**Background**

We inspect and maintain harbour walls, dams and offshore foundations from small workboats, and we build our own field equipment. Divers are slow and costly below 50 m. We need a tethered, remotely operated underwater vehicle with cameras, lights and a small working arm. We will build 12 a year.

**Goals**

- Work in seawater down to 300 m.
- Give at least 180 N of thrust ahead at standstill, and 90 N sideways and upward.
- Sweep the main camera's view through 120° from side to side and 100° up and down. A second view ahead is for steering.
- Carry an arm with five functions that lifts 10 kg at full reach, reaches 450 mm ahead of the bow, takes round objects up to 60 mm, and keeps its hold if power fails.
- Rise unaided when power fails, and lie within 5° of level.
- Keep propulsion and arm working when any one camera or lamp floods.

**Constraints**

- Stowed size at most 1.1 x 0.7 x 0.85 m (length, width, height); mass in air at most 125 kg.
- It must use our surface cabinet (400 V DC, 6.25 A, 2.5 kW) and our 330 m tether: 19.5 mm thick, good for 300 kgf, with power, data and video cores. The tether may lift or tow the vehicle. A crane takes it by a 3/4 t shackle.
- It must survive salt, silt, deck handling and knocks against steel at 0.5 m/s.
- Lamps, cameras and thrusters must be exchangeable on deck with hand tools.
- Parts and workshop time should stay under EUR 60,000 for each vehicle.
- We have a general machine shop with welding, assembly and a pressure tank. Regular suppliers cover castings, forgings, sheet metal, plastics, rubber, printing, gears, hydraulics and circuit boards.

# The design

**What 300 m and 10 kg ask for**

At 300 m the sea presses with 3 MPa. The arm's load is 98 N. With fingertips 605 mm from the lifting axis that makes 59 N m, and I allow 20 N m for the arm's own weight in air. The tether's 300 kgf is 2,940 N, as a lift or a level tow. Four thrusters at 0.7 A, a hydraulic unit at 1.1 A and a 24 V converter at 1.1 A take 5.0 A of the 6.25 A.

**Foam above, weight below**

The frame is two 20 mm polypropylene side plates under a 25 mm deck. A welded aluminium frame would be stiffer, but at 2.7 kg/l each litre needs 1.7 kg of lift from foam. Polypropylene, at 0.9, carries itself and does not corrode.

Depth-rated foam of 0.25 kg/l lies on the deck, with smaller blocks below it. Arm, pump and trim weights ride in a 200 mm high skid, held by six screws. One tall side plate would save those screws, but the arm and its oil could not come off as a unit. Eight places across the skid's stern take 1.6 kg steel weights; five are fitted.

**Four thrusters without a shaft seal**

Two thrusters push ahead and steer, one pushes sideways and one up. Four angled thrusters and a vertical one would give more sideways force than asked, for a fifth motor and drive.

A lip seal on a 10 mm shaft at 3 MPa would eat about 0.09 N m (1 mm of lip, friction 0.2) and wear at 2,250 rpm. Magnets turn the propeller through a closed stainless can instead. Its 1 mm wall carries 3 x 15.5 / 1 = 47 MPa. The coupling holds 1.8 N m. The motor gives 0.25 N m x 4 x 0.9 = 0.9 N m through its gearhead, or 212 W.

I expect 105 N from each, but somewhat less from the side one, whose duct must serve both ways. Through the 0.0095 m² between hub and blade tip that means a jet of 3.3 m/s and 172 W, so the propeller must reach 81 per cent. The vertical duct has its bell mouth on top, because upward thrust matters most. The side duct has one at each end, since the thruster draws its water over the far lip when it runs backwards.

**A head that turns under pressure**

The zoom camera and two lamps tilt together on a column under the bow. A fixed wide-angle camera alone would not read a weld beside the vehicle. The column pans 70° each way to a pin in a groove, and the camera tilts 60° each way.

The 20 mm pan seal drags with about 0.4 N m at depth. The pan drive gives 2.5 x 21/17 x 0.95 = 2.9 N m. The tilt drive gives 0.3 x 26 x 0.4 = 3.1 N m through a worm, which holds without a brake. A 17 x 30 mm ball bearing takes the 940 N with which the sea pushes on the spindle. The pan gear slips at 4.5 N m, so a knock spares the teeth.

**An arm that folds across the bow**

Electric joints would need a sealed motor and reducer at every axis. Oil cylinders are small, need no dry space and flood harmlessly, at the price of a 6.5 kg power unit.

Lifting comes first, about a cross axis; shoulder and elbow pins then stand upright. The arm folds flat before the skid, below the cameras, and spans 0.55 m of the 0.7 m allowed. With the arm level, only the lift cylinder carries the load.

At 80 bar a 25 mm piston pushes with 3.9 kN. On the lift axis its lever is 39 mm when level, 26 mm at the bottom and 29 mm at the top. That gives 155, 103 and 115 N m, against 79, 64 and 45 N m needed. With the arm raised 55° and swung abeam, the load asks 43 N m of the slew axis and 24 N m of the elbow; they give at least 100 and 72 N m there. Lift, slew and elbow share one cylinder design.

A 14 mm rack piston rolls the wrist through 180° with 9.8 N m. The jaw's piston pulls with 2.3 kN, about 300 N at each fingertip.

Simple on-off valves work the arm, and orifices set its speed. Proportional valves would be smoother but cost more, and the pilot watches the arm anyway. Seated check valves hold load and grip when power fails, and each line has a 100 bar relief. A compensator keeps the oil above sea pressure.

**400 V in salt water**

The control and power boards lie in one aluminium tube of 160 mm outside and 140 mm bore: 3 x 80 / 10 = 24 MPa. All thirteen connectors sit on one end cap, which also carries the boards, so everything draws out together. The converter sheds its heat into the other end.

Each thruster has its own fuse. Each lamp has its own fuse and switch. The head has its own data bus and 5 V supply, so water there cannot silence the thrusters. Leads are tied to struts and bars to keep their slack out of the propellers. Eight hoses pass the shoulder in a loop, gripped by rubber blocks.

**Being lifted and towed**

A 12 mm stainless bail stands over the centre of mass: 2,940 N x 160 mm / 4 over 1,250 mm³ is 94 MPa. The tether swings in a fork on two 30 mm posts. A level pull bends each post with 1,470 N x 195 mm / 2,651 mm³ = 108 MPa. A bolted flat bar under them would twist, so they stand in a closed 60 x 40 x 4 mm tube welded to feet on both side plates.

**Making twelve a year**

The cost aim rules out casting dies and injection moulds. Plates are routed, brackets laser-cut, and housings turned from bar or tube. The arm's shoulder piece and forearm are milled from blocks. Ducts and propellers are sintered in nylon, which gives twisted blades without a tool. Only the corner pads get a mould, a simple one for rubber, since 48 a year are needed; the skid's single block is cut from slab. The four lamps and the steering camera share one housing.

Lamp and camera housings, which the crew will open, are 316, whose threads need no coating. Zinc anodes guard the aluminium parts that plastic isolates.

Motors, gearheads, magnetic couplings, valves, pump, connectors, seals and camera modules are bought.

**Putting it together and getting back in**

Thrusters, lamps, head and cylinders are closed and pressure-tested on the bench. The skid is built with arm and valves. The frame goes on it, then the deck with its thrusters and head. The electronics tube slides in from the stern before the two rear thrusters. Pads, the skid's rubber block, float and tether fork follow, and the leads are plugged in last.

**Check against the brief**

The model still lacks the changes called for below: the clamp, the guard, the added bow foam with its fresh trim, and, if tests demand them, larger side or upward ducts and a fuse for each camera.

- Depth: to be tested in the pressure tank. The lamp window carries 1.2 x 3 x 21² / 10² = 16 MPa, of 20 allowed.
- Thrust: 210 N ahead and 105 N up expected, and somewhat less than 105 N to port; to be tested. To starboard the side thruster runs backwards, with its jet over its own motor, and may miss the 90 N. Its duct therefore has a bell mouth at both ends, at some cost in thrust to port; if it falls short either way in the tank, it needs a larger duct and propeller, hung higher, since the present duct clears the electronics tube by only 6 mm. The upward thruster's jet passes its own motor, a frame bar and the compensator's edge, and a tether lying forward crosses its well. If they take more than the 15 N in hand, it needs a larger duct in a wider well.
- View: met, 140° and 120°, with a fixed camera ahead. Beyond about 55° a frame strut to port and the deck's edge above block the middle of the picture, which leaves 125° and 115° clear, of 120° and 100° asked.
- Lifting 10 kg: the cylinders have the force at both ends of the lift; links, plates and pins are to be proof-loaded. Holding smooth objects depends on friction; to be tested. Swimming with 10 kg is at or beyond the upward thruster's limit, so the vehicle should land or hold on first. Landing alone won't steady it, since it floats and the load's 98 N x 610 mm = 60 N m tips it over the skid's front edge. So the lift is missed as the vehicle stands: before release the skid needs a clamp to hold on with, which lets go when power fails. Its place, its grip and how far the vehicle still pitches have to be worked out. A flat wall or bare seabed gives the clamp no hold, so there the lift stays missed and a line from the boat must carry the load; whether that will do is still to be asked of the buyer.
- Reach: met, 535 mm ahead of the bow pads. Opening: met, 68 mm at the narrow edge of the tips.
- Hold without power: to be tested for leakage.
- Floating and level: about 1 kg of lift and within 3° estimated. The sum is only good to about a kilogram, so the tank settles it. It is for a folded, empty arm; how far the stretched arm tips the vehicle has to be worked out before release. With a load heavier than that lift in the jaw, which stays shut without power, the vehicle can't rise unaided: the buyer has yet to say whether the jaw should then let go. The skid's rubber block takes less than 0.1 kg of that lift. The clamp, and the guard named under knocks, are not in the sum and could sink the vehicle. They sit at the bow and the trim weights at the stern, so taking weights out would drop the bow: foam must be added at the bow, and the vehicle trimmed afresh with all of it on.
- One flooded camera or lamp: provided for in the circuits of the lamps; to be tested. The cameras share one 12 V supply: unless a short there is shown to leave the control board running, each needs its own fuse.
- Stowed size: met, about 0.91 x 0.63 x 0.75 m with the arm folded and the tether laid down. Clamp, guard and their foam must fit in the 0.19 m of length, 0.07 m of width and 0.10 m of height that are left.
- Mass: budgeted at 100 kg. With oil, leads and the dense foam I estimate 112 kg, without clamp, guard and their foam; to be weighed.
- Tether and crane: bail and posts hold 2,940 N by calculation, with 94 and 108 MPa against yield points of 205 and 240 MPa; the tube, the plastic deck and their screws are to be proof-loaded.
- Supply: met at a steady 5.0 A. Four thrusters peaking together at 1.4 A each would bring it to 7.8 A, so their drives are set to draw 0.9 A each at most: 4 x 0.9 + 1.1 + 1.1 = 5.8 A.
- Salt and silt: the zinc anodes and the flushing holes in the propeller hubs are there for them; to be tested.
- Knocks: the pads must absorb ½ x 125 x 0.5² = 16 J; to be tested. Under water the water that moves along adds to this, by an amount still to be worked out. To port the folded arm's fingertips stand 6 mm outside the pads, so a 50 mm thick rubber block on the skid's side reaches under and behind them and stands out 23 mm further. With rubber of 5 MPa it yields 1 mm for each 5 x 4,700 / 50 = 470 N, so 16 J from a flat wall squeeze it by 8 mm; to be tested, together with the side plate that carries it. Low on the bow the target is missed: the folded arm's hoses stand about 65 mm ahead of the pads and are hit first. Before release the upper arm needs a rubber-faced guard ahead of the hoses, swinging out with it. Its thickness, the room that the hoses' slack needs behind it as the arm swings, and what the arm's pins and its slew cylinder, bottomed when the arm is folded, bear in a knock, have to be worked out.
- Exchange on deck: hand tools suffice, but the rear and side thrusters' foot screws lie under the float. Float and tether fork come off first, and the electronics tube waits for the rear thrusters.
- Cost: not costed; parts and hours have to be added up against the EUR 60,000. Plate frame, shared housings, like cylinders, on-off valves and the near absence of moulds serve it.

design.py (build123d, millimetres) builds the pieces and their assembly, and ends with product, the parts list, where each made piece names the folder of its shop programs. Its other words: bodies: what moves as one, the first standing still; joins: how the copies of a body hold; joints: a tree, each at 0 in the pose drawn; stops: copies that meet at the end of a range; loops: pins that close a linkage; couples: gears, screws, belts and cables; order: each copy with the way it comes from, and how far; show: about six seconds of the product at work; yearly: how many are made in a year; spec: the ratings, loads, sizes and flows of such a product; drives: what moves each axis; tools: tool points with their payload; balances: it walks, flies, swims or balances; harnesses: wires and cables with their ends, holds and runs, cut to length. Part 1 of 6:

FILE: design.py
"""Observation ROV for 300 m of seawater, with a pan-and-tilt head and a five-function hydraulic arm on a skid.

x points to port, y aft, z up. The bow faces -y.
"""

import math
from collections import namedtuple

from build123d import *


# ---- Frame
FRAME_HALF, PLATE = 280, 20  # half the width over the side plates; their thickness
INSIDE_HALF = FRAME_HALF - PLATE
SKID_H, RAIL_TOP = 200, 236  # the frame stands on the skid; top of a side plate's lower rail
DECK_Z, DECK_T, DECK_HALF = 542, 25, 400
DECK_TOP = DECK_Z + DECK_T
FOOT_HALF, HEAD_HALF = 306, 390  # half a side plate's length, below and above
KNEE_Z, SHOULDER_Z = 286, 474  # the end struts lean between these heights
END_WINDOW = [(237, RAIL_TOP), (342, 466), (207, 466), (102, RAIL_TOP)]  # y, z
MID_WINDOW = [(62, RAIL_TOP), (184, 503)]  # its half
WINDOW_R, EDGE_R = 18, 3
BAR_W, BAR_H, BAR_SCREWS, DOWEL_IN = 40, 25, (-10, 10), 20
CROSS_BAR_Y = BAR_W / 2 - FOOT_HALF
TIE_BAR_W, TIE_BAR_H, TIE_BAR_Y, TIE_BAR_Z = 35, 30, -110, 223
DECK_SCREW_Y, SKID_SCREW_Y = (-330, -90, 90, 330), (-170, -20, 170)
DECK_DOWEL_Z, SKID_DOWEL_Z, DECK_SINK = 524, 186, 9.5
PAD_T, PAD_H, PAD_LEG, PAD_Z, PAD_SCREWS, PAD_SEAT = 20, 44, 143, 560, (30, 110), 12
PAD_EYE, PAD_EYE_AT = (6, 8), 138  # the deck shows through a half-round opening in each bevel

# ---- Float: height, half width, y of the bow, y of the scoop's back wall, y of the stern
FLOAT_ROWS = [(610, 275, -396, -360, 396), (662, 272, -393, -357, 393), (672, 271, -387, -355, 388), (685, 268, -371, -350, 376), (696, 261, -350, -341, 359), (702, 250, -328, -323, 340)]
BAND_TOP, FLOAT_TOP = FLOAT_ROWS[0][0], FLOAT_ROWS[-1][0]
SCOOP_MOUTH, SCOOP_BACK, FLOAT_R, BAND_T = 113, 58, 22, 3  # half widths of the scoop; corner radius
ARCH_W, ARCH_TOP, ARCH_END = 70, 655, -150  # the navigation camera's tunnel
FLOAT_BOLTS, FLOAT_SEAT = [(x, y) for x in (-215, 215) for y in (-190, 190)], 664
WELL_D = 144
TRIM_POCKET, TRIM_POCKET_Y = (490, 118, 92), 313  # floods through the whip's hole, and brings the centre of buoyancy forward over that of mass
DECK_FLOAT, DECK_FLOAT_AT, DECK_FLOAT_BOLTS = (180, 150, 75), (-168, -114), (-50, 50)  # hangs under the deck, above and aft of the arm's shoulder
POST_X, POST_Y, POST_D, WHIP_HOLE, WHIP_HOLE_D = (-10, 110), 150, 30, (95, 290), 44
BRIDGE_W, BRIDGE_H, BRIDGE_WALL, BRIDGE_WELD = 60, 40, 4, 4  # a closed tube: the tether's 2940 N twist it with 23 MPa and bend it with 67
BRIDGE_FOOT_T, BRIDGE_SCREWS, BRIDGE_DRAINS, BRACKET_W = 10, (-110, -85, 85, 110), (-230, 230), 56
BRIDGE_Z = DECK_Z - BRIDGE_WELD - BRIDGE_H / 2
TETHER_X, TETHER_D, TETHER_PLATE_W, TETHER_PLATE_T = sum(POST_X) / 2, 19.5, 44, 14
TETHER_LUG, TETHER_HUB, TETHER_PIN_D, TETHER_BUSH = (12, 36), (30, 48), 16, (18, 12, 24, 1)  # the termination swings fore and aft in a fork
POT_D, POT_FROM, POT_TO, POT_NOSE, WHIP_OUTLET = 34, 10, 95, (24, 110), (30, -40)  # from the pivot
STIFFENER_TIP, STIFFENER_TO = 23, 275  # it reaches across the heave thruster's well
BAIL_Y, BAIL_T, BAIL_LEG, BAIL_BEAM, BAIL_FOOT, BAIL_SCREWS = -20, 12, 16, 25, (58, 22), (88, 120)  # the lifting eye stands over the centre of mass
BAIL_EYE_D, BAIL_EYE_R, BAIL_EYE_RISE = 24, 22, 12  # for a 3/4 t shackle

# ---- Thrusters: z runs from the propeller's plane to the tail
SWAY_AT, HEAVE_Z = (-190, 58, 410), 503
SURGE_X, SURGE_Y, SURGE_Z = 150, 365, 432
MOTOR_D, MOTOR_FROM, MOTOR_TO = 48, 46, 132
MOTOR_THREAD, MOTOR_SEAL_D, NOSE_D, NOSE_FROM, NOSE_SHOULDER, MOTOR_END = 42, 43, 36, 15, 30, 200  # M42 x 1
TAIL_SEAL_D, TAIL_MOUTH, TAIL_RING_Z, TAIL_SCREW_Z, TAIL_SCREWS = 41, 42.2, 121, 128, (90, 210, 330)  # the O-ring clears the screw holes in the mouth
STATOR_D, STACK_FROM, STACK_TO, REAR_BEARING_Z, DRIVE_Z, DRIVE_H = 40, 62, 102, 108, 118, 36
GEARHEAD_D, GEARHEAD_FROM, GEARHEAD_TO, GEAR_RATIO, SUN = 32, 18, 44, 4, (5, 9, 7)  # the sun pinion's bore, diameter and length
CAN_D, CAN_BORE, CAN_END, CAN_FLOOR, STUB_D, STUB_L = 31, 29, -15, 2.5, 10, 20.5  # magnets turn the propeller through the closed can, so no shaft leaves the housing
MAGNETS_FROM, MAGNETS_L, INNER_MAGNETS, OUTER_MAGNETS = -11.5, 24, (8, 28), (33, 43)  # bore and diameter
STUB_BUSH, PROP_PLAY = (12, 9, 18, 1), 0.5  # diameter and length, the flange's diameter and thickness; end play
DUCT_D, DUCT_L, PROP_D, PROP_PITCH = 140, 56, 120, 95
BLADE_ROWS = [(10, 20, 5), (25, 36, 4.4), (40, 48, 3.6), (52, 52, 3), (62, 46, 2.6)]  # radius, chord, thickness
HANGER_Z, HANGER_WALL, HANGER_NECK, HANGER_FOOT, HANGER_SCREWS = 41, 4, 8, (50, 14), (-18, 18)  # it grips across the seam of nose and tube, which locks their thread
HANGER_DROP, SWAY_DROP = DECK_Z - SURGE_Z, DECK_Z - SWAY_AT[2]

# ---- Lamps and cameras: z runs forward from the tube's rear face
Housing = namedtuple("Housing", "d front_d thread length bezel_d glass_d glass_t rear_bore bore")
LAMP = Housing(54, 54, 52, 96, 62, 50, 10, 44.5, 42)  # at 30 bar the windows carry 16 and 15 MPa, of 20 that DIN 7080 allows
ZOOM = Housing(60, 74, 70, 132, 80, 68, 12, 44.5, 48)
BEZEL_OUT, BEZEL_BACK = 18, 14.5
CAP_THREAD, CAP_SEAL_D, CAP_OUT, CAP_IN, CAP_STUDS, STUD_L = 46, 47, 8, 12, (-15, 15), 35  # M46 x 1
CLAMP_W, CLAMP_FOOT, ZOOM_CLAMP_W, ZOOM_FOOT, CLAMP_WALL = 14, 38, 24, 45, 4
NOSE_CAMERA_Y = -372
PORT_LAMP, STARBOARD_LAMP = (-339, 485, 10, 73), (-302, 328, 18, 39)  # y and z of the screw, degrees down, the clamp's place on the tube
LAMP_FOOT_AT, LAMP_FOOT_D, LAMP_FOOT_T, LAMP_FOOT_SCREWS = (-358, 481), 60, 4, (-31, 31)
MASK_T, LASER_X, LENS_D, ZOOM_BODY, ZOOM_MODULE_L = 14, 17.4, 26, (22, 32, 50), 83
SENSOR_AT, SENSOR_D, SENSOR_H, SENSOR_COVER, SENSOR_SCREWS = (-218, -250), 50, 40, 6, (-15, 15)

# ---- Head: z from the tilt axis
HEAD_Y, TILT_Z, TILT_DOWN = -285, 346, 14
COLUMN_D, COLUMN_BOTTOM, LOWER_SEAM, UPPER_SEAM = 76, -30, 47, 156
FLANGE_T, FLANGE_SCREWS, NOSE_CLAMP_Y = 5, [(x, y) for x in (-50, 50) for y in (-35, 35)], -47
COLUMN_TOP = DECK_Z - FLANGE_T - TILT_Z
HEAD_PLUG_Z, HEAD_PLUG_R, TOP_SCREW_R, TOP_TURN = 172, 35.5, 32.5, 45
SPIGOT_D, SEAM_SCREW_Z, SEAM_STEP_Z, SEAM_SEAL_D, SEAM_RING_Z, COLUMN_FLOOR = 70, 52, 55.5, 68, 60.5, -19  # the O-ring clears the screw holes in the mouth
PAN_RANGE, PAN_STOP_R, PAN_STOP, PAN_STOP_IN, PAN_STOP_GROOVE = 70, 30, (4, 12), 8, (4.5, 3.5)  # the stop pin's diameter and length; its groove's width and depth
CLUTCH, PAN_MOTOR_SHAFT, TILT_MOTOR_SHAFT = (12.5, 14, 8), 6, 4  # bore, diameter and width of the tolerance ring under the pan gear
PAN_SEAL_Z, PAN_CLIP_Z, PAN_BEARING_Z, PAN_CEILING, PAN_GEAR_Z, SPINDLE_END = 149.7, 145, (125, 138), 122, 113, 110
PAN_SEAL, TILT_SEAL, BACKING_FLANGE, BACKING_T = (20, 35, 6), (12, 22, 7), 1.5, 3.2  # bore, diameter and width of the lip seals; the ring behind the pan's
PINION_BUSH, WORM_FOOT, WORM_THRUST = (5, 9, 5), (4, 13, 5), (4, 10, 4)  # bore, diameter and length of three small bearings
MODULE, PAN_TEETH, PINION_TEETH, WHEEL_TEETH, WORM_D, GEAR_W, BACKLASH = 1, 21, 17, 26, 12, 8, 0.1
GEAR_OFFSET = MODULE * (PAN_TEETH + PINION_TEETH) / 2  # the worm stands as far off on the other side
LEAD_ANGLE = math.degrees(math.atan(MODULE / WORM_D))
CAGE_POSTS, TILT_PLATE_Z, PAN_PLATE_Z, MOTOR_PLATE_T = [(x, y) for x in (-15.5, 15.5) for y in (-17.5, 17.5)], 31, 89, 3
GEARMOTOR_D, GEARMOTOR_L, GEARMOTOR_SCREWS = 22, 64, [(x, y) for x in (-6, 6) for y in (-6, 6)]
BOSS_D, BOSS_FROM, BOSS_SEAT, BOSS_TO, BOSS_THREAD, BOSS_GROOVE = 42, 23, 31, 45, 30, (33, 38.4)
HUB_FROM, HUB_T, HUB_SCREWS, LAMP_PLATE_T = 46, 10, (-11, 11), 3
ZOOM_X, HEAD_RISE, HEAD_FRONT, LAMP_PITCH, LAMP_SCREW_AHEAD = 92, 12, 92, 64, 17
LAMP_PLATE_W, LAMP_PLATE_H, LAMP_PLATE_CORNER, LAMP_TAB_L, LAMP_TAB_ANGLE, LAMP_TAB_R = 76, 108, 12, 30, 30, 3
HEAD_LAMP_X = -(HUB_FROM + HUB_T + LAMP_PLATE_T + CLAMP_FOOT)

# ---- Electronics pod: z runs to port from the tube's port end, y up
POD_AT, POD_D, POD_L, DOME_L, DOME_R = (140, 180, 312), 160, 290, 90, 45
POD_SEAL_D, POD_BORE, POD_HOLLOW, POD_SPIGOT, POD_CAP_T, POD_SCREW_IN = 144, 140, 124, 30, 16, 6
POD_MOUTH, POD_MOUTH_L, POD_LEAD_IN = 146.5, 10, 14  # the O-rings clear the screw holes in the mouth, and a cone leads them into their bore
SOCKET_R, SOCKET_ANGLES = 55, {1: 13, 2: 48, 3: 83, 4: 112, 6: 141, 7: 170, 8: 199, 9: 228, 10: 257, 11: 286, 12: 315, 13: 344}  # a box spanner passes between them
TETHER_SOCKET, VENT_AT, ANODE_AT, EARTH_AT = (0, -22), (-27, -6), (0, 18), (26, -14)
SADDLE_X, STRAP_SCREW, STRAP_T, STRAP_R, STRAP_DROP = (-110, 110), 92, 1.5, 2, 6
TRAY_T, TRAY_R, TRAY_L, TRAY_W, TRAY_NECK, TRAY_FLANGE = 3, 4, 310, 118, 56, 30
TRAY_SCREWS, TRAY_HOLES_AT = [(-18, 21), (18, 21)], [(-35, -237)]
BOARD_T, BOARD_LIFT, BOARD_Z, BOARD_W, BOARD_L = 1.6, 8, -150, 116, 140
CONTROL_HOLES = [(x, y) for x in (-53, 53) for y in (-65, 0, 65)]
POWER_HOLES = [(x, y) for x in (-53, 53) for y in (-56, 19, 56)]
CONVERTER_Z, CONVERTER_SCREWS = -280, [(x, y) for x in (-52, 52) for y in (-21, 21)]
SHOE_W, SHOE_FROM, SHOE_TO, SHOE_SCREW_Z = 40, -322, -264, (-300, -274)
LEAK_PROBE, LEAK_PROBE_Y = (12, 6, 3), -66  # on the end of the cap's spigot, just over the tube's floor
Connector = namedtuple("Connector", "thread flats body sleeve")
SMALL, LARGE = Connector(11.11, 19, 15.5, 21), Connector(12.7, 22, 20, 30)  # wet-mate connectors: 7/16-20 UNF for 2 to 8 contacts, 1/2-20 UNF for 10 to 16
UNF, UNF_PITCH, SOCKET_TAIL, PLUG_L = SMALL.thread, 1.27, 16, 38

# ---- Skid
PORT_TOE = [(-FOOT_HALF - 8, SKID_H), (-374, 34), (-410, 22), (-410, 0)]
STARBOARD_TOE = [(-FOOT_HALF - 8, SKID_H), (-335, 0)]
SKID_HEEL = [(365, 0), (FOOT_HALF + 8, SKID_H)]
SKID_SILL, SKID_LINTEL, SKID_BAR_Y = 32, 172, (-305, -130, 305)
SKID_PAD = [(-405, 2), (-325, 2), (-325, 110), (-355, 110), (-355, 40), (-405, 40)]  # y, z: it reaches under and behind the folded arm's fingertips
SKID_PAD_T, SKID_PAD_SEAT, SKID_PAD_SCREWS = 50, 27, [(-388, 16), (-340, 16), (-340, 80)]  # it stands 23 mm further out than they do
FLOOR_T, FLOOR_END, FLOOR_ANODE = 6, 355, (-190, 210)
JET_HOLE, JET_HOLE_Y = (202, 216, 60), 27  # size and corner radius: as wide as the heave thruster's jet has spread
DRAINS = [((-20, -215), (290, 120)), ((-180, 20), (110, 60)), ((180, 20), (110, 60)), ((-170, -85), (130, 40))]  # place and size
TRIM_WEIGHT, TRIM_Y, TRIM_X = (50, 50, 80), 330, (-194, -142, -78, -26, 26, 78, 142, 194)  # eight places for weights of 1.6 kg
TRIM_FITTED = [(TRIM_X[k], TRIM_Y) for k in range(2, 7)]  # with these it floats by about 1 kg in seawater and lies within 3 degrees of level
SIDE_FLOAT, SIDE_FLOAT_AT, SIDE_FLOAT_BOLTS = (156, 204, 158), (179, 40), (-72, 40)  # beside the heave thruster's jet
SIDE_FLOAT_NOSE = 46  # the starboard one reaches so much further forward
FLOOR_TOP = BAR_H + FLOOR_T
BASE_Y, BASE_T, BASE_TOP, BASE_END = -310, 12, 143, 76
BASE_SIDE_SCREWS, BASE_FLOOR_SCREWS = (45, 130), (-160, -50, 60)
BASE_BLANK_X = (-240, -180)  # two screws close the tappings for a tool bracket
SKID_FLOAT, SKID_FLOAT_AT, SKID_FLOAT_BOLTS, SKID_FLOAT_SEAT, SKID_FLOAT_BEVEL = (76, 260, 119), (183, -195), (-35, 35), 100, 14
MANIFOLD, MANIFOLD_X, MANIFOLD_SCREWS = (180, 100, 36), -75, (-60, 60)
VALVE_X, PORT_X, GALLERY_Y, GALLERY_Z, SERVICE_Z, VALVE_SCREWS = (-52, -26, 0, 26, 52), (-6.5, 6.5), 10, 11, 24, (-18, 18)
RELIEF_THREAD, RELIEF_STUD, RELIEF_MOUTH, RELIEF_Y = 10, 8, 11.6, (6.5, 15.5)  # M10 x 1, with an O-ring in a cone as in ISO 6149; two rows leave room for the heads
RELIEF_SEAT, RELIEF_RINGS = (6, 15.5), (0.8, 17.8)  # the reamed seat's bore and depth; depths of the head's and the nose's O-ring
TUB_FEED_X, TUB_VENT, CHECK_PLATE_H = -70, (-68, 28), 15
ORIFICES = (0.4, 0.4, 0.4, 0.2, 0.25)  # both lines of lift, slew, elbow, wrist and jaw: 80 bar drives 0.55, 0.12 and 0.17 l/min through a pair
ORIFICE_THREAD, ORIFICE_L, ORIFICE_DEPTH = 4, 4, 5
TUB_H, TUB_POCKET, TUB_SCREWS = 75, (150, 78, 71), [(x, y) for x in (-84, 84) for y in (-44, 44)]
VALVE_BOARD, VALVE_BOARD_Y, VALVE_BOARD_DROP = (142, 46), -7, 45
VALVE_BOARD_HOLES = [(x, y) for x in (-67, 67) for y in (-7, 18)]
COMPENSATOR_AT, COMPENSATOR_FEET = (20, -98), [(x, 0) for x in (-97, 97)]
POWER_UNIT_AT, POWER_UNIT_FEET = (40, 225), [(x, y) for x in (-70, 70) for y in (-58, 58)]
UNIT_AXIS_H = 62
PORT_THREAD, PORT_DEPTH, GALLERY_THREAD = 8, 8, 12  # M8 x 1 hose ports, M12 x 1.5 gallery ends
HOSE_D, HOSE_BORE, HOSE_GRIP, MAIN_HOSE_D, MAIN_HOSE_BORE = 5, 2, 4.8, 8, 4  # DN2 to the cylinders; DN4 from the pump to the valves and on to the compensator
SUCTION_D, SUCTION_BORE, SUCTION_THREAD, SUCTION_STUD = 13, 8, 14, 10  # DN8 on M14 x 1.5: 0.7 m/s, and 0.1 bar lost at 4 C

# ---- Arm: each link lies about its middle height
ARM_Z, SHOULDER, UPPER_ANGLE, ELBOW_ANGLE = 88, (-218, -425), -5, 12
UPPER_L, APEX, ANCHOR = 234, (59, 79), (188, 0)  # the elbow cylinder hangs on the apex, the slew cylinder on the anchor
PIVOTS, ANCHORS = [(0, 0), (UPPER_L, 0)], [APEX, ANCHOR]
ARM_PINS = PIVOTS + ANCHORS
HOSE_GUIDE, GUIDE_AT, GUIDE_ANGLE, GUIDE_SCREWS, HOSE_PITCH = (12, 46, 16), (154, 8), 55, (-18, 18), 6.6
LINK_H, BUSH_FLANGE, ARM_PLATE_T, TRUSS_T, PIN_D, LUG_PIN_D, BUSH_D = 60, 5.8, 15, 2, 12, 10, 16
LUG_BORE = LUG_PIN_D - 0.02  # the press fit alone holds a rod eye's m6 dowel (ISO 2338) in its fork
ARM_PLAY, CHEEK_PLAY = 0.6, 0.2  # end play between the arm plates, whose stack of sheet and plate scatters as much; and between the cheeks
ARM_GAP = LINK_H + 2 * BUSH_FLANGE + ARM_PLAY
LEVER, SLEW_LEVER_ANGLE, LIFT_LEVER_ANGLE, ELBOW_LEVER, ELBOW_LEVER_ANGLE = 40, 41.5, 13, 38, 97  # each piston bottoms at both ends of its joint's range
LIFT_X, LIFT_Y, LIFT_ANCHOR, TAIL_W, CHEEK_T, CHEEK_GAP = -213, -350, (-157, 60), 35, 10, 37.2
ANCHOR_D, ANCHOR_EYE_R, SLEEVE_D, BARREL_SHOULDER = 18, 14, 21, 11  # a stall at 80 bar bends an anchor pin with 170 MPa, the reliefs' 100 bar with 212
LIFT_BUSH, EYE_BUSH = (BUSH_D, 17, 22, 1), (ANCHOR_D + 2, 12)  # diameter and length, the flange's diameter and thickness; at full push they bear 57 and 18 MPa
CHEEK_SCREW_Y, CHEEK_SCREW_Z = (-270, -180), 46
BORE, ROD_D, STROKE, CLOSED, BARREL_D = 25, 12, 57, 163, 32
EYE_R, EYE_W, EYE_L, BORE_FROM, PISTON_L, BARREL_END, GLAND_END = 10, 12, 22, 26, 10, 111, 139.5
CYLINDER_PORTS, CYLINDER_FLAT, GLAND_THREAD, LOCK_RING_D, LOCK_RING_T = (18, 124.5), 14.5, 28, 35, 5
FOREARM_L, FOREARM_R, WRIST_OFFSET, BOX_L, BOX_W, BOX_H = 90, 22, 24, 58, 92, 70
FOREARM_PORTS, FOREARM_PORT_Y = (29.5, 47, 64.5, 82), 21
WRIST_MODULE, WRIST_TEETH, PINION_W, RACK_D, RACK_L, RACK_X, RACK_Z = 1, 16, 14, 14, 52, 28.5, 10.5  # stalled at 80 bar, the teeth carry 320 MPa at the root
RACK_FEED, RACK_INLET, RACK_THREAD = 37.5, 39, 16
JAW_BORE, JAW_BORE_FROM, JAW_STROKE, JAW_ROD_D = 20, 62, 9, 6
JAW_MOUTH, JAW_MOUTH_L, RACK_MOUTH_L, HEAD_STEM = 21.5, 9.7, 8.5, (4, 2.3)  # the bores' wider mouths; diameter and length of a piston head's stem
BOX_SCREWS, BOX_GRIP = [(y, z) for y in (-28, 28) for z in (-23, 23)], 40
WRIST_D, WRIST_NOSE_L, WRIST_THREAD, WRIST_SHAFT_D, COLLAR_X = 42, 30, 30, 20, 46
THRUST_WASHER = (19, 28, 1.5)  # behind the wrist shaft's collar, so that the wrist turns while the jaw grips
NOSE_BUSH, NOSE_SEAL_X, REAR_BUSH, REAR_BUSH_X, BOX_FILL_X = (23, 25), 80, (14, 12), 9, 33  # the gear runs sealed, in oil
SEAL_KEEPER, ROD_SEAL_ROOM = (12, 3), (10, 3.2)  # diameter and length, at both seals of the jaw's rod
BOX_BLANKS = [(6, 23), (45, 23)]  # x, z: two screws close the tappings for a tool bracket
JAW_X, JAW_BODY, JAW_PLATE_T = 179, (28, 46, 40.4), 4
FINGER_X, FINGER_Y, FINGER_L, FINGER_H, FINGER_TAIL_Z = 232, 14, 64, 40, 6
CROSS_PIN, SLIDER_W, FINGER_TAIL_L, PRONGS, SLOT_FLOOR = (6, 50), 9, 18, (6, 4.5), 7.2
JAW_SCREWS = [(14, -16), (14, 16)]

# ---- Zinc anodes: bore, diameter and height. Each group of metal pieces that plastic parts from the rest has its own
ANODE, SMALL_ANODE, ROD_ANODE = (6.5, 30, 12), (4.5, 12, 6), (4.5, 12, 19)

X, Y, Z = Vector(1, 0, 0), Vector(0, 1, 0), Vector(0, 0, 1)
UP, DOWN = (Align.CENTER, Align.CENTER, Align.MIN), (Align.CENTER, Align.CENTER, Align.MAX)
CUT = Mode.SUBTRACT
GRIP, K5 = 0.01, 0.005  # an N7 seat is this much under its bearing, a k5 journal this much over
CENTRE_D, CENTRE_L = 2.54, 2.2  # 60 degree centre holes of slender shafts
COARSE = {2: 0.4, 3: 0.5, 4: 0.7, 5: 0.8, 6: 1, 8: 1.25, 12: 1.75}
CONE_SLOPE = {"sink": 1, "lead-in": math.tan(math.radians(30))}


# ======== Features that many pieces share

Bore = namedtuple("Bore", "kind at along d depth pitch")


def holes(kind, d, depth, along, points, pitch=0):
    """Rows of a hole table. kind: through, blind, flat, sink, lead-in, ream, ream blind, tap or tap blind."""
    return [Bore(kind, Vector(p), Vector(along), d, depth, pitch or (COARSE[d] if "tap" in kind else 0)) for p in points]


def radial_holes(kind, d, depth, radius, z, angles, pitch=0):
    return [row for a in angles for row in holes(kind, d, depth, -polar(1, a), [polar(radius, a, z)], pitch)]


def lead_ins(mouth, bore, along, points):
    """Cones that squeeze an O-ring into its bore."""
    return holes("lead-in", mouth, (mouth - bore) / 2 / CONE_SLOPE["lead-in"], along, points)


def anode_hole(at, out, small=False):
    return holes("tap blind", *((4, 7.1) if small else (6, 9.6)), -out, [at])


def core(hole):
    """Diameter and depth of the drill that goes before a tap or reamer."""
    if hole.pitch:
        return round((hole.d - hole.pitch) * 20) / 20, hole.depth + 2 * hole.pitch * ("blind" in hole.kind)
    if "ream" in hole.kind:
        return round(hole.d, 1) - 0.25, hole.depth + 0.6 * ("blind" in hole.kind)
    return hole.d, hole.depth


def drill(table):
    """Cuts a table's holes in the piece that is being built."""
    for hole in table:
        d, depth = core(hole)
        with Locations(Plane(hole.at, z_dir=hole.along)):
            if hole.kind in CONE_SLOPE:
                Cone(d / 2, d / 2 - depth * CONE_SLOPE[hole.kind], depth, align=UP, mode=CUT)
                continue
            Cylinder(hole.d / 2, hole.depth, align=UP, mode=CUT)
            if depth > hole.depth:
                Cylinder(d / 2, depth, align=UP, mode=CUT)
            if "blind" in hole.kind:
                with Locations((0, 0, depth)):
                    Cone(d / 2, 0, 0.3 * d, align=UP, mode=CUT)


def thread(male, d, pitch, z0, z1):
    return {"male": male, "d": d, "pitch": pitch, "from": [0, 0, z0], "to": [0, 0, z1]}


def polar(radius, angle, z=0):
    return Vector(radius * math.cos(math.radians(angle)), radius * math.sin(math.radians(angle)), z)


def contour(rows, sign, edge):
    """Radius and z along rows: the first z, then (diameter, to z) or (diameter, to diameter, to z). Corners that lead into a fit are chamfered."""
    z, spans = rows[0], []
    for row in rows[1:]:
        spans.append((row[0] / 2, row[-2] / 2, z, row[-1]))
        z = row[-1]
    points = []
    for k, (r0, r1, z0, z1) in enumerate(spans):
        before, after = (max((sign * r for s in some for r in s[:2]), default=-999) for some in (spans[:k], spans[k + 1:]))
        a, b = (max(0, min(edge, sign * r0 - top)) if r0 == r1 > 0 else 0 for top in (before, after))
        points += [(r0 - sign * a, z0), (r0, z0 + a), (r1, z1 - b), (r1 - sign * b, z1)] if r0 or r1 else []
    return [p for k, p in enumerate(points) if not k or math.dist(p, points[k - 1]) > 1e-6]


class Turned(namedtuple("Turned", "outside inside threads edge", defaults=((), (), 0.4))):
    """A round piece along z: its outside and its bore as rows, its threads, and the size of its chamfers."""

    def section(self):
        outside = contour(self.outside, 1, self.edge)
        with BuildSketch(Plane.XZ) as half:
            Polygon((0, outside[0][1]), *outside, (0, outside[-1][1]), align=None)
            if self.inside:
                inside = contour(self.inside, -1, self.edge)
                Polygon((-1, inside[0][1]), *inside, (-1, inside[-1][1]), align=None, mode=CUT)
        return half.sketch


def turned_piece(profile, table=()):
    with BuildPart() as piece:
        revolve(profile.section(), Axis.Z)
        drill(table)
    return piece.part


def outline(points, radius=0):
    """A polygon with rounded corners; a third number gives a corner its own radius."""
    corners = [tuple(p)[:2] for p in points]
    area = sum(a[0] * b[1] - a[1] * b[0] for a, b in zip(corners, corners[1:] + corners[:1]))
    with BuildSketch() as shape:
        Polygon(*(corners if area > 0 else corners[::-1]), align=None)
        for p in points:
            if r := p[2] if len(p) > 2 else radius:
                fillet(shape.vertices().sort_by_distance((p[0], p[1], 0))[0], r)
    return shape.sketch


def belt(circles):
    """The outline round circles (x, y, radius) that are listed anticlockwise."""
    touches = []
    for (x0, y0, r0), (x1, y1, r1) in zip(circles, circles[1:] + circles[:1]):
        touches.append(math.degrees(math.atan2(y1 - y0, x1 - x0) - math.acos((r0 - r1) / math.hypot(x1 - x0, y1 - y0))))
    with BuildSketch() as shape:
        with BuildLine():
            for k, (x, y, r) in enumerate(circles):
                x1, y1, r1 = circles[(k + 1) % len(circles)]
                CenterArc((x, y), r, touches[k - 1], (touches[k] - touches[k - 1]) % 360)
                Line(Vector(x, y) + polar(r, touches[k]), Vector(x1, y1) + polar(r1, touches[k]))
        make_face()
    return shape.sketch


def gear_outline(teeth, module):
    """Involute teeth of 20 degrees, the first on +x."""
    pitch_r, pressure = teeth * module / 2, math.radians(20)
    base, root, tip = pitch_r * math.cos(pressure), pitch_r - 1.25 * module, pitch_r + module
    involute = lambda r: math.tan(math.acos(base / r)) - math.acos(base / r)
    half = lambda r: math.degrees((math.pi * module / 2 - BACKLASH) / (2 * pitch_r) + involute(pitch_r) - involute(r))
    radii, step = [base + (tip - base) * f for f in (0, 0.2, 0.55, 1)], 360 / teeth
    with BuildSketch() as shape:
        with BuildLine():
            for a in (k * step for k in range(teeth)):
                for side in (-1, 1):
                    Line(polar(root, a + side * half(base)), polar(base, a + side * half(base)))
                    Spline(*[polar(r, a + side * half(r)) for r in radii])
                CenterArc((0, 0), tip, a - half(tip), 2 * half(tip))
                CenterArc((0, 0), root, a + half(base), step - 2 * half(base))
        make_face()
    return shape.sketch


# ======== Frame and float

BEARER_Y = (POD_AT[1] - STRAP_SCREW, POD_AT[1] + STRAP_SCREW)
BAR_Z = SKID_H + BAR_H / 2
SIDE_SCREWS = [(y + s, BAR_Z) for y in (CROSS_BAR_Y, *BEARER_Y) for s in BAR_SCREWS]
TIE_BAR_SCREWS = [(TIE_BAR_Y + s, TIE_BAR_Z) for s in BAR_SCREWS]
LAMP_FOOT_BOLTS = [(LAMP_FOOT_AT[0], LAMP_FOOT_AT[1] + s) for s in LAMP_FOOT_SCREWS]
POSTS = [(x, POST_Y) for x in POST_X]
BRIDGE_BOLTS = [(POST_Y + s, BRIDGE_Z) for s in BRIDGE_SCREWS]
SIDE_HOLES = (
    holes("through", 6.6, PLATE, -Z, [(*p, PLATE) for p in SIDE_SCREWS + TIE_BAR_SCREWS + BRIDGE_BOLTS + [PORT_LAMP[:2], STARBOARD_LAMP[:2]]])
    + holes("tap", 5, PLATE, -Z, [(*p, PLATE) for p in LAMP_FOOT_BOLTS])
    + holes("through", 10.2, PLATE, -Z, [(y, DECK_DOWEL_Z, PLATE) for y in DECK_SCREW_Y])
    + holes("blind", 6.6, 28, -Y, [(y, DECK_Z, PLATE / 2) for y in DECK_SCREW_Y])
    + holes("through", 6.6, RAIL_TOP - SKID_H, Y, [(y, SKID_H, PLATE / 2) for y in SKID_SCREW_Y])
)


def make_side_plate():
    half = [(FOOT_HALF, SKID_H, 5), (FOOT_HALF, KNEE_Z, 60), (HEAD_HALF, SHOULDER_Z, 60), (HEAD_HALF, DECK_Z, 5)]
    with BuildPart() as side:
        with BuildSketch():
            add(outline(half + [(-y, z, r) for y, z, r in half[::-1]]))
            for window in (END_WINDOW, [(-y, z) for y, z in END_WINDOW], MID_WINDOW + [(-y, z) for y, z in MID_WINDOW[::-1]]):
                add(outline(window, WINDOW_R), mode=CUT)
        extrude(amount=PLATE)
        fillet(side.faces().filter_by(Axis.Z).edges(), EDGE_R)
        drill(SIDE_HOLES)
    return side.part


HANGER_BOLTS = [(SWAY_AT[0] + HANGER_Z, SWAY_AT[1] + s) for s in HANGER_SCREWS] + [(x + s, SURGE_Y - HANGER_Z) for x in (SURGE_X, -SURGE_X) for s in HANGER_SCREWS]
SENSOR_BOLTS = [(SENSOR_AT[0] + s, SENSOR_AT[1]) for s in SENSOR_SCREWS]
BAIL_BOLTS = [(s * x, BAIL_Y) for s in (-1, 1) for x in BAIL_SCREWS]
DECK_FLOAT_STUDS = [(DECK_FLOAT_AT[0] + s, DECK_FLOAT_AT[1]) for s in DECK_FLOAT_BOLTS]
DECK_BOLTS = [(s * (FRAME_HALF - PLATE / 2), y) for s in (-1, 1) for y in DECK_SCREW_Y]
DECK_HOLES = (
    holes("through", 6.6, DECK_T, -Z, [(*p, DECK_T) for p in DECK_BOLTS + HANGER_BOLTS + SENSOR_BOLTS])
    + holes("flat", 13, DECK_SINK, -Z, [(*p, DECK_T) for p in DECK_BOLTS + HANGER_BOLTS + SENSOR_BOLTS])
    + holes("through", 8.5, DECK_T, -Z, [(*p, DECK_T) for p in BAIL_BOLTS])
    + holes("tap", 8, DECK_T, -Z, [(*p, DECK_T) for p in FLOAT_BOLTS + DECK_FLOAT_STUDS])
    + holes("tap", 6, DECK_T, -Z, [(x, HEAD_Y + y, DECK_T) for x, y in FLANGE_SCREWS])
    + [row for s in (-1, 1) for row in holes("tap blind", 6, 19, -s * Y, [(t * (FRAME_HALF - p), s * DECK_HALF, PAD_Z - DECK_Z) for t in (-1, 1) for p in PAD_SCREWS])]
    + [row for s in (-1, 1) for row in holes("tap blind", 6, 19, -s * X, [(s * FRAME_HALF, t * (DECK_HALF - p), PAD_Z - DECK_Z) for t in (-1, 1) for p in PAD_SCREWS])]
)


def make_deck():
    with BuildPart() as deck:
        with BuildSketch():
            RectangleRounded(2 * FRAME_HALF, 2 * DECK_HALF, EDGE_R)
            with Locations((0, -DECK_HALF)):
                RectangleRounded(ARCH_W, 2 * (DECK_HALF + ARCH_END), 12, mode=CUT)
            Circle(WELL_D / 2, mode=CUT)
            with Locations(POSTS):
                Circle(POST_D / 2 + 0.25, mode=CUT)
            with Locations(WHIP_HOLE):
                Circle(WHIP_HOLE_D / 2, mode=CUT)
        extrude(amount=DECK_T)
        drill(DECK_HOLES)
    return deck.part


CROSS_BAR_HOLES = (
    holes("through", 10.2, BAR_H, -Z, [(s * (INSIDE_HALF - DOWEL_IN), y, BAR_H) for s in (-1, 1) for y in BAR_SCREWS])
    + [row for s in (-1, 1) for row in holes("blind", 6.6, 30, -s * X, [(s * INSIDE_HALF, y, BAR_H / 2) for y in BAR_SCREWS])]
)
BEARER_HOLES = CROSS_BAR_HOLES + holes("tap", 6, BAR_H, -Z, [(x, 0, BAR_H) for x in SADDLE_X])


def make_cross_bar(table=CROSS_BAR_HOLES):
    with BuildPart() as bar:
        with BuildSketch(Plane.YZ):
            RectangleRounded(BAR_W, BAR_H, EDGE_R, align=(Align.CENTER, Align.MIN))
        extrude(amount=INSIDE_HALF, both=True)
        drill(table)
    return bar.part


def make_bearer_bar():
    return make_cross_bar(BEARER_HOLES)


TIE_BAR_HOLES = [row for s in (-1, 1) for row in holes("tap blind", 6, 15, -s * X, [(s * INSIDE_HALF, y, 0) for y in BAR_SCREWS])]


def make_tie_bar():  # carries the leads of the head and of the starboard lamp
    with BuildPart() as bar:
        Box(2 * INSIDE_HALF, TIE_BAR_W, TIE_BAR_H)
        drill(TIE_BAR_HOLES)
    return bar.part


def float_corners(row):
    _, side, bow, scoop, stern = row
    return [(SCOOP_BACK, scoop), (SCOOP_MOUTH, bow), (side, bow), (side, stern)]


def float_outline(row, inset=0):
    half = float_corners(row)
    with BuildSketch() as shape:
        add(outline(half + [(-x, y) for x, y in half[::-1]], FLOAT_R))
        if inset:
            offset(amount=-inset)
    return shape.sketch


FLOAT_H = FLOAT_TOP - DECK_TOP
FLOAT_HOLES = holes("through", 14, FLOAT_SEAT - DECK_TOP, Z, [(*p, 0) for p in FLOAT_BOLTS])


def make_float():  # closed-cell subsea foam of 0.25 kg/l, rated for 300 m, under a sprayed skin; so are the other floats
    levels = [Pos(0, 0, row[0] - DECK_TOP) * float_outline(row) for row in FLOAT_ROWS]
    with BuildPart() as block:
        extrude(float_outline(FLOAT_ROWS[0], BAND_T), BAND_TOP - DECK_TOP)  # rebated for the bumper band
        loft(levels[:2])
        loft(levels[1:])
        with BuildSketch(Plane.XZ.offset(-ARCH_END)):
            SlotOverall(2 * (ARCH_TOP - DECK_TOP), ARCH_W, rotation=90)
        tunnel = extrude(amount=DECK_HALF, mode=Mode.PRIVATE).solid()
        add(tunnel.fillet(12, tunnel.faces().sort_by(Axis.Y)[-1].edges()), mode=CUT)
        with BuildSketch():
            with Locations((0, TRIM_POCKET_Y)):
                RectangleRounded(*TRIM_POCKET[:2], FLOAT_R)
        extrude(amount=TRIM_POCKET[2], mode=CUT)
        with BuildSketch():
            with Locations((0, BAIL_Y)):
                SlotCenterToCenter(2 * BAIL_HALF, BAIL_T + 2)
        extrude(amount=FLOAT_H, mode=CUT)
        for at, d in (((0, 0), WELL_D), (POSTS, POST_D + 1), (WHIP_HOLE, WHIP_HOLE_D)):
            with Locations(at):
                Cylinder(d / 2, FLOAT_H, align=UP, mode=CUT)
        with Locations([(*p, FLOAT_SEAT - DECK_TOP) for p in FLOAT_BOLTS]):
            Cylinder(16, FLOAT_H, align=UP, mode=CUT)
        drill(FLOAT_HOLES)
    return block.part


DECK_FLOAT_HOLES = holes("through", 14, DECK_FLOAT[2], -Z, [(x, 0, 0) for x in DECK_FLOAT_BOLTS])


def make_deck_float():
    with BuildPart() as block:
        Box(*DECK_FLOAT, align=DOWN)
        drill(DECK_FLOAT_HOLES)
    return block.part


BAND_GAP = 0.25  # each half ends this far short of the stern's middle


def make_bumper_band():  # the port half; turned over it is the starboard half
    with BuildPart() as band:
        with BuildSketch():
            add(float_outline(FLOAT_ROWS[0]))
            add(float_outline(FLOAT_ROWS[0], BAND_T), mode=CUT)
            add(outline([(ARCH_W / 2, -DECK_HALF), (FRAME_HALF, -DECK_HALF), (FRAME_HALF, DECK_HALF), (BAND_GAP, DECK_HALF), (BAND_GAP, 0), (ARCH_W / 2, 0)]), mode=Mode.INTERSECT)
        extrude(amount=(BAND_TOP - DECK_TOP) / 2, both=True)
    return band.part


PAD_HOLES = [
    row
    for out, leg in ((X, -Y), (Y, -X))
    for kind, d, depth in (("through", 6.6, PAD_T), ("flat", 13, PAD_T - PAD_SEAT))
    for row in holes(kind, d, depth, -out, [out * PAD_T + leg * p for p in PAD_SCREWS])
]


def pad_eye(out):
    """The opening's outline, on the deck's edge that faces this way."""
    leg = out - X - Y
    with BuildSketch(Plane(leg * PAD_EYE_AT, x_dir=-leg, z_dir=out)) as eye:
        Ellipse(*PAD_EYE)
        Rectangle(PAD_H, PAD_H, align=(Align.MAX, Align.CENTER), mode=CUT)
    return eye.sketch


def make_corner_pad():  # wraps the deck's corner, which lies at the origin
    with BuildPart() as pad:
        with BuildSketch(Plane.XZ) as section:
            with BuildLine():
                ThreePointArc((0, -PAD_H / 2), (PAD_T, 0), (0, PAD_H / 2))
                Line((0, PAD_H / 2), (0, -PAD_H / 2))
            make_face()
        extrude(amount=PAD_LEG, dir=-Y)
        revolve(section.sketch, Axis.Z, 90)
        extrude(section.sketch.rotate(Axis.Z, 90), PAD_LEG, dir=-X)
        with BuildSketch():  # bevelled ends
            add(outline([(6, -PAD_LEG), (PAD_T + 1, -PAD_LEG), (PAD_T + 1, 15 - PAD_LEG)]))
            add(outline([(-PAD_LEG, 6), (-PAD_LEG, PAD_T + 1), (15 - PAD_LEG, PAD_T + 1)]))
        extrude(amount=PAD_H, both=True, mode=CUT)
        for out in (X, Y):
            extrude(pad_eye(out), PAD_T, mode=CUT)
        drill(PAD_HOLES)
    return pad.part


BRIDGE_HALF = INSIDE_HALF - BRIDGE_FOOT_T
BRIDGE_HOLES = (
    holes("flat", POST_D + 0.2, BRIDGE_WALL + 0.5, -Z, [(x, 0, BRIDGE_H / 2) for x in POST_X])  # each post passes the top wall and stands on the bottom one
    + holes("through", 13, BRIDGE_WALL, Z, [(x, 0, -BRIDGE_H / 2) for x in POST_X])
    + [row for s in (-1, 1) for row in holes("through", 10, BRIDGE_WALL, -s * Z, [(x, 0, s * BRIDGE_H / 2) for x in BRIDGE_DRAINS])]  # it floods and drains
)


def make_lifting_bridge():  # takes the tether's pull and its twist to both side plates
    with BuildPart() as bridge:
        with BuildSketch(Plane.YZ):
            Rectangle(BRIDGE_W, BRIDGE_H)
            Rectangle(BRIDGE_W - 2 * BRIDGE_WALL, BRIDGE_H - 2 * BRIDGE_WALL, mode=CUT)
        extrude(amount=BRIDGE_HALF, both=True)
        drill(BRIDGE_HOLES)
    return bridge.part


BRIDGE_FOOT_HOLES = holes("tap", 6, BRIDGE_FOOT_T, -Z, [(x, 0, BRIDGE_FOOT_T) for x in BRIDGE_SCREWS])


def make_bridge_foot():  # welded all round to the bridge's end; its screws stand so far apart that they press the side plate with 12 MPa
    end, root, high = BRIDGE_SCREWS[-1] + 12, BRIDGE_W / 2 + 2 * BRIDGE_WELD, BRIDGE_H / 2 + BRIDGE_WELD
    half = [(root, -high), (end, -10), (end, 10), (root, high)]
    with BuildPart() as foot:
        extrude(outline(half + [(-x, y) for x, y in half[::-1]], 6), BRIDGE_FOOT_T)
        drill(BRIDGE_FOOT_HOLES)
    return foot.part


BRACKET_T, BRACKET_SCREW_Z, BRACKET_ANODE_Z = POST_Y - BRIDGE_W / 2 - HANGER_DROP, HEAVE_Z - HANGER_Z - BRIDGE_Z, -40
BRACKET_HOLES = (
    holes("through", 6.6, BRACKET_T, -Z, [(x, BRACKET_SCREW_Z, BRACKET_T) for x in HANGER_SCREWS])
    + holes("tap", 6, BRACKET_T, -Z, [(0, BRACKET_ANODE_Z, BRACKET_T)])
)


def make_heave_bracket():  # welded to the bridge's front, it carries the heave thruster; y is up
    x, low, high = BRACKET_W / 2, BRACKET_SCREW_Z - 12, BRIDGE_H / 2 - 2 * BRIDGE_WELD
    with BuildPart() as bracket:
        extrude(outline([(-x, low), (x, low), (x, high), (-x, high)], 5), BRACKET_T)
        drill(BRACKET_HOLES)
    return bracket.part


BAIL_HALF = WELL_D / 2 + BAIL_FOOT[0]
BAIL_HOLES = holes("tap blind", 8, 14, Y, [(x, 0, BAIL_T / 2) for x, _ in BAIL_BOLTS])


def make_lifting_bail():  # straddles the heave thruster's well, edge-on to its stream; y is up
    inner, outer, foot = WELL_D / 2, WELL_D / 2 + BAIL_LEG, BAIL_FOOT[1]
    legs = [(inner, FLOAT_H - BAIL_BEAM, 15), (inner, 0), (BAIL_HALF, 0), (BAIL_HALF, foot, 4), (outer, foot, 15), (outer, FLOAT_H, 20)]
    with BuildPart() as bail:
        with BuildSketch() as shape:
            add(outline(legs + [(-x, *rest) for x, *rest in legs[::-1]]))
            with Locations((0, FLOAT_H + BAIL_EYE_RISE)):
                Circle(BAIL_EYE_R)
            fillet([v for v in shape.vertices() if abs(v.X) < BAIL_EYE_R and abs(v.Y - FLOAT_H) < 0.01], 6)
            with Locations((0, FLOAT_H + BAIL_EYE_RISE)):
                Circle(BAIL_EYE_D / 2, mode=CUT)
        extrude(amount=BAIL_T)
        drill(BAIL_HOLES)
    return bail.part


POST_FOOT = BRIDGE_WALL - BRIDGE_H / 2
POST_L = FLOAT_TOP - BRIDGE_Z - POST_FOOT
POST = Turned((0, (POST_D, POST_L)))
POST_HOLES = holes("tap blind", 12, 24, Z, [(0, 0, 0)]) + holes("tap blind", 12, 24, -Z, [(0, 0, POST_L)])


def make_lifting_post():  # a level pull of 2940 N bends it with 110 MPa
    return turned_piece(POST, POST_HOLES)


TETHER_GAP, PIVOT_H = TETHER_HUB[1] + 2 * TETHER_BUSH[3] + 0.4, TETHER_PLATE_T + POT_D / 2
TETHER_HALF = TETHER_GAP / 2 + TETHER_LUG[0]
TETHER_PLATE_HOLES = (
    holes("through", 13, TETHER_PLATE_T, Z, [(x - TETHER_X, 0, 0) for x in POST_X])
    + holes("ream", TETHER_PIN_D, 2 * TETHER_HALF, -X, [(TETHER_HALF, 0, PIVOT_H)])
)


def make_tether_plate():  # a fork on both posts; a slack tether lays the termination down on it, forward or aft
    with BuildPart() as plate:
        with BuildSketch():
            SlotCenterToCenter(POST_X[1] - POST_X[0], TETHER_PLATE_W)
        extrude(amount=TETHER_PLATE_T)
        with BuildSketch():
            with GridLocations(TETHER_GAP + TETHER_LUG[0], 0, 2, 1):
                RectangleRounded(*TETHER_LUG, 2)
        extrude(amount=PIVOT_H + TETHER_HUB[0] / 2)
        drill(TETHER_PLATE_HOLES)
    return plate.part


def tapped_pin(d, half, screw):
    return Turned((-half, (d - 0.04, half))), holes("tap blind", screw, 2 * screw, -Z, [(0, 0, half)]) + holes("tap blind", screw, 2 * screw, Z, [(0, 0, -half)])


TETHER_PIN, TETHER_PIN_HOLES = tapped_pin(TETHER_PIN_D, TETHER_HALF, 8)


def make_tether_pin():
    return turned_piece(TETHER_PIN, TETHER_PIN_HOLES)


HANGER_SLIT, HANGER_EAR = 3, 5
HANGER_PINCH = Vector(HANGER_NECK / 2 + HANGER_SLIT + HANGER_EAR, MOTOR_D / 2 + 10, 0)
HANGER_HOLES, SWAY_HANGER_HOLES = (
    holes("tap", 6, HANGER_FOOT[1], -Y, [(x, drop, 0) for x in HANGER_SCREWS])
    + holes("through", 5.5, HANGER_EAR, -X, [HANGER_PINCH])
    + holes("tap", 5, HANGER_NECK, X, [(-HANGER_NECK / 2, HANGER_PINCH.Y, 0)])
    for drop in (HANGER_DROP, SWAY_DROP)
)


def make_thruster_hanger(drop=HANGER_DROP, table=HANGER_HOLES):  # its neck stands edge-on in the jet
    (wide, high), neck, ear, r = HANGER_FOOT, HANGER_NECK / 2, HANGER_PINCH + Y * 6, MOTOR_D / 2 + HANGER_WALL
    half = [(neck, 0, 0), (neck, drop - high, 8), (wide / 2, drop - high, 2), (wide / 2, drop, 1)]
    with BuildPart() as hanger:
        with BuildSketch() as shape:
            Circle(r)
            add(outline(half + [(-x, y, c) for x, y, c in half[::-1]]))
            add(outline([(0, 0), (ear.X, 0), (ear.X, ear.Y, 1), (0, ear.Y)]))
            fillet([v for v in shape.vertices() if v.Y > 1 and abs(math.hypot(v.X, v.Y) - r) < 0.01], 3.5)
            Circle(MOTOR_D / 2, mode=CUT)
            with Locations((neck, 0)):
                Rectangle(HANGER_SLIT, ear.Y + 1, align=Align.MIN, mode=CUT)
        extrude(amount=PLATE / 2, both=True)
        drill(table)
    return hanger.part


def make_sway_hanger():
    return make_thruster_hanger(SWAY_DROP, SWAY_HANGER_HOLES)


SADDLE_FOOT, SADDLE_TOP = SKID_H + BAR_H - POD_AT[2], -STRAP_DROP - 0.2  # the strap is taut once its ears are drawn down on the saddle
SADDLE_HOLES = holes("through", 8.5, SADDLE_TOP - SADDLE_FOOT, -Y, [(x, SADDLE_TOP, 0) for x in (-STRAP_SCREW, STRAP_SCREW)])
STRAP_END = STRAP_SCREW + 10

def make_pod_saddle():
    with BuildPart() as saddle:
        with BuildSketch():
            add(outline([(-STRAP_END, SADDLE_FOOT), (STRAP_END, SADDLE_FOOT), (STRAP_END, SADDLE_TOP), (-STRAP_END, SADDLE_TOP)], 2))
            Circle(POD_D / 2, mode=CUT)
        extrude(amount=PLATE / 2, both=True)
        drill(SADDLE_HOLES)
    return saddle.part


def make_pod_strap():
    r, t = POD_D / 2, STRAP_T
    ear = [(r, 0, 0), (r, -STRAP_DROP, STRAP_R + t), (STRAP_END, -STRAP_DROP, 0), (STRAP_END, t - STRAP_DROP, 0), (r + t, t - STRAP_DROP, STRAP_R), (r + t, 0, 0)]
    with BuildPart() as strap:
        with BuildSketch():
            Circle(r + t)
            Circle(r, mode=CUT)
            Rectangle(2 * POD_D, POD_D, align=(Align.CENTER, Align.MAX), mode=CUT)
            add(outline(ear))
            add(outline([(-x, y, c) for x, y, c in ear]))
        extrude(amount=PLATE / 2, both=True)
        drill(holes("through", 6.6, t, Y, [(x, -STRAP_DROP, 0) for x in (-STRAP_SCREW, STRAP_SCREW)]))
    return strap.part


# ======== Thruster

LAND, GROOVE, RELIEF = MOTOR_SEAL_D - 0.05, MOTOR_SEAL_D - 2.4, MOTOR_THREAD - 1.6  # of the nose's spigot
STUB_END = CAN_END - STUB_L
THRUSTER_NOSE = Turned(
    (STUB_END, (STUB_D - 0.03, CAN_END), (CAN_D, NOSE_FROM), (NOSE_D, NOSE_SHOULDER), (MOTOR_D, MOTOR_FROM), (LAND, 47.5), (GROOVE, 49.5), (LAND, 51), (RELIEF, 53), (MOTOR_THREAD, 57)),
    (CAN_END + CAN_FLOOR, (CAN_BORE, GEARHEAD_FROM), (GEARHEAD_D + 0.02, 57)),
    [thread(True, MOTOR_THREAD, 1, 53, 57)],
)
DUCT_HUB_Z, DUCT_SCREWS = NOSE_FROM + 3, [polar(21, a) for a in (90, 210, 330)]
THRUSTER_NOSE_HOLES = holes("tap blind", 3, 5.5, Z, [p + Z * NOSE_SHOULDER for p in DUCT_SCREWS]) + holes("tap blind", 6, 10, Z, [(0, 0, STUB_END)])


def make_thruster_nose():  # gearhead seat, can and the propeller's stub axle in one
    return turned_piece(THRUSTER_NOSE, THRUSTER_NOSE_HOLES)


MOTOR_TUBE = Turned(
    (MOTOR_FROM, (MOTOR_D, 73), (MOTOR_D - 2, 76), (MOTOR_D, 102), (MOTOR_D - 2, 105), (MOTOR_D, MOTOR_TO)),
    (
        MOTOR_FROM, (MOTOR_SEAL_D, 51.5), (MOTOR_THREAD, 57.5), (MOTOR_THREAD + 0.4, 60), (STATOR_D - 2, STACK_FROM), (STATOR_D + 0.05, DRIVE_Z),
        (TAIL_SEAL_D, TAIL_RING_Z + 2), (TAIL_SEAL_D, TAIL_MOUTH, TAIL_RING_Z + 3.5), (TAIL_MOUTH, MOTOR_TO),
    ),
    [thread(False, MOTOR_THREAD, 1, 51.5, 57.5)],
)
MOTOR_TUBE_HOLES = radial_holes("tap", 3, 3.2, MOTOR_D / 2, TAIL_SCREW_Z, TAIL_SCREWS)


def make_motor_tube():
    return turned_piece(MOTOR_TUBE, MOTOR_TUBE_HOLES)


THRUSTER_TAIL = Turned(
    (
        DRIVE_Z + 0.5, (TAIL_SEAL_D - 0.05, TAIL_RING_Z - 1), (TAIL_SEAL_D - 2.4, TAIL_RING_Z + 1), (TAIL_SEAL_D - 0.05, TAIL_RING_Z + 3.5), (TAIL_MOUTH - 0.1, MOTOR_TO),
        (MOTOR_D, MOTOR_END - 8), (MOTOR_D, 34, MOTOR_END),
    ),
    (DRIVE_Z + 0.5, (36, MOTOR_END - 14)),
)
TAIL_EARTH = Vector(9, -9, MOTOR_END - 14)
THRUSTER_TAIL_HOLES = (
    holes("tap", UNF, 14, -Z, [(0, 0, MOTOR_END)], UNF_PITCH)
    + holes("tap blind", 4, 8.7, Z, [TAIL_EARTH])
    + radial_holes("blind", 3.2, 0.9, TAIL_MOUTH / 2, TAIL_SCREW_Z, TAIL_SCREWS)
)


def make_thruster_tail():  # it is pushed straight in, so that its leads are not twisted
    return turned_piece(THRUSTER_TAIL, THRUSTER_TAIL_HOLES)


PHASE_PINS = [polar(14.5, a) for a in (60, 90, 120)]
DRIVE_SCREWS = [polar(14.5, a) for a in (0, 180)]
BEARING_PLATE = Turned((STACK_TO, (STATOR_D, DRIVE_Z)), (STACK_TO, (37.5, REAR_BEARING_Z - 0.5), (22.02, REAR_BEARING_Z + 6.2), (18, DRIVE_Z)), edge=0.3)
BEARING_PLATE_HOLES = holes("through", 3, 10.5, -Z, [p + Z * DRIVE_Z for p in PHASE_PINS]) + holes("tap blind", 3, 7, -Z, [p + Z * DRIVE_Z for p in DRIVE_SCREWS])


def make_bearing_plate():
    return turned_piece(BEARING_PLATE, BEARING_PLATE_HOLES)


SUN_Z = GEARHEAD_TO - 1.5 - SUN[2]
ROTOR_SHAFT = Turned(
    (SUN_Z, (SUN[0] + 0.02, SUN_Z + SUN[2]), (8, GEARHEAD_TO), (12 + K5, GEARHEAD_TO + 10), (17, STACK_FROM), (13.97, STACK_TO), (13, REAR_BEARING_Z), (10 + K5, REAR_BEARING_Z + 6)),
    (REAR_BEARING_Z + 6 - CENTRE_L, (0, CENTRE_D, REAR_BEARING_Z + 6)),
)


def make_rotor_shaft():
    return turned_piece(ROTOR_SHAFT)


def make_duct(mouth=1, strut=47, both=False):  # its bell mouth faces the motor
    throat, half = PROP_D / 2 + 1.5, DUCT_L / 2
    wall = [(throat + 1, -half, 1), (throat + 4.5, -half, 1), (DUCT_D / 2, 10, 80), (DUCT_D / 2, half, 2), (throat + 3.5, half, 2), (throat, 12, 40), (throat, -14, 40)]
    if both:  # the bell mouth's three corners, and their mirror image
        wall = wall[3:6] + [(r, -z, corner) for r, z, corner in wall[5:2:-1]]
    with BuildPart() as duct:
        with BuildSketch(Plane.XZ):
            add(outline([(r, mouth * z, corner) for r, z, corner in wall]))
            add(outline([(NOSE_D / 2 + 0.15, DUCT_HUB_Z), (MOTOR_D / 2 + 1, DUCT_HUB_Z, 1), (MOTOR_D / 2 + 1, NOSE_SHOULDER), (NOSE_D / 2 + 0.15, NOSE_SHOULDER)]))
        revolve(axis=Axis.Z)
        for a in range(45, 360, 90):  # struts
            with BuildSketch(Plane(polar(19.5, a, 23), x_dir=Z, z_dir=polar(1, a))):
                SlotOverall(9, 5)
            extrude(amount=strut)
        drill(holes("through", 3.4, NOSE_SHOULDER - DUCT_HUB_Z, Z, [p + Z * DUCT_HUB_Z for p in DUCT_SCREWS]))
    return duct.part


def make_heave_duct():  # its bell mouth faces up, away from the motor, so that the full thrust raises the vehicle
    return make_duct(mouth=-1, strut=45)


def make_sway_duct():  # a bell mouth at each end, as it pushes both ways
    return make_duct(both=True)


HUB_FACES = (STUB_END + STUB_BUSH[3] + PROP_PLAY / 2, CAN_END - STUB_BUSH[3] - PROP_PLAY / 2)  # the bushes' flanges lie on them


def make_propeller_right():  # it takes 0.9 N m at 2250 rpm, and gives 105 N, or somewhat less in the sway duct
    with BuildPart() as blade:
        for radius, chord, thick in BLADE_ROWS:
            with BuildSketch(Plane.YZ.offset(radius)):
                Ellipse(chord / 2, thick / 2, rotation=math.degrees(math.atan(PROP_PITCH / (2 * math.pi * radius))))
        loft()
        Cylinder(PROP_D / 2, DUCT_L, rotation=(0, 0, 180), mode=Mode.INTERSECT)
    with BuildPart() as propeller:
        revolve(Turned((HUB_FACES[0], (26, MOTOR_D, HUB_FACES[1]), (MOTOR_D, NOSE_FROM - 1))).section().rotate(Axis.Z, 60), Axis.Z)
        with PolarLocations(0, 3):
            add(blade.part)
        for d, z in ((STUB_BUSH[0] + 0.1, HUB_FACES[0]), (OUTER_MAGNETS[0], HUB_FACES[1]), (OUTER_MAGNETS[1] + 0.2, MAGNETS_FROM)):
            with Locations((0, 0, z)):
                Cylinder(d / 2, DUCT_L, align=UP, mode=CUT)
        drill(holes("through", 3, STUB_L, -Z, [polar(13.5, a, HUB_FACES[1]) for a in (0, 120, 240)]))  # they flush silt from round the can
    return propeller.part


def make_propeller_left():
    with BuildPart() as propeller:
        add(make_propeller_right())
        mirror(about=Plane.XZ, mode=Mode.REPLACE)
    return propeller.part
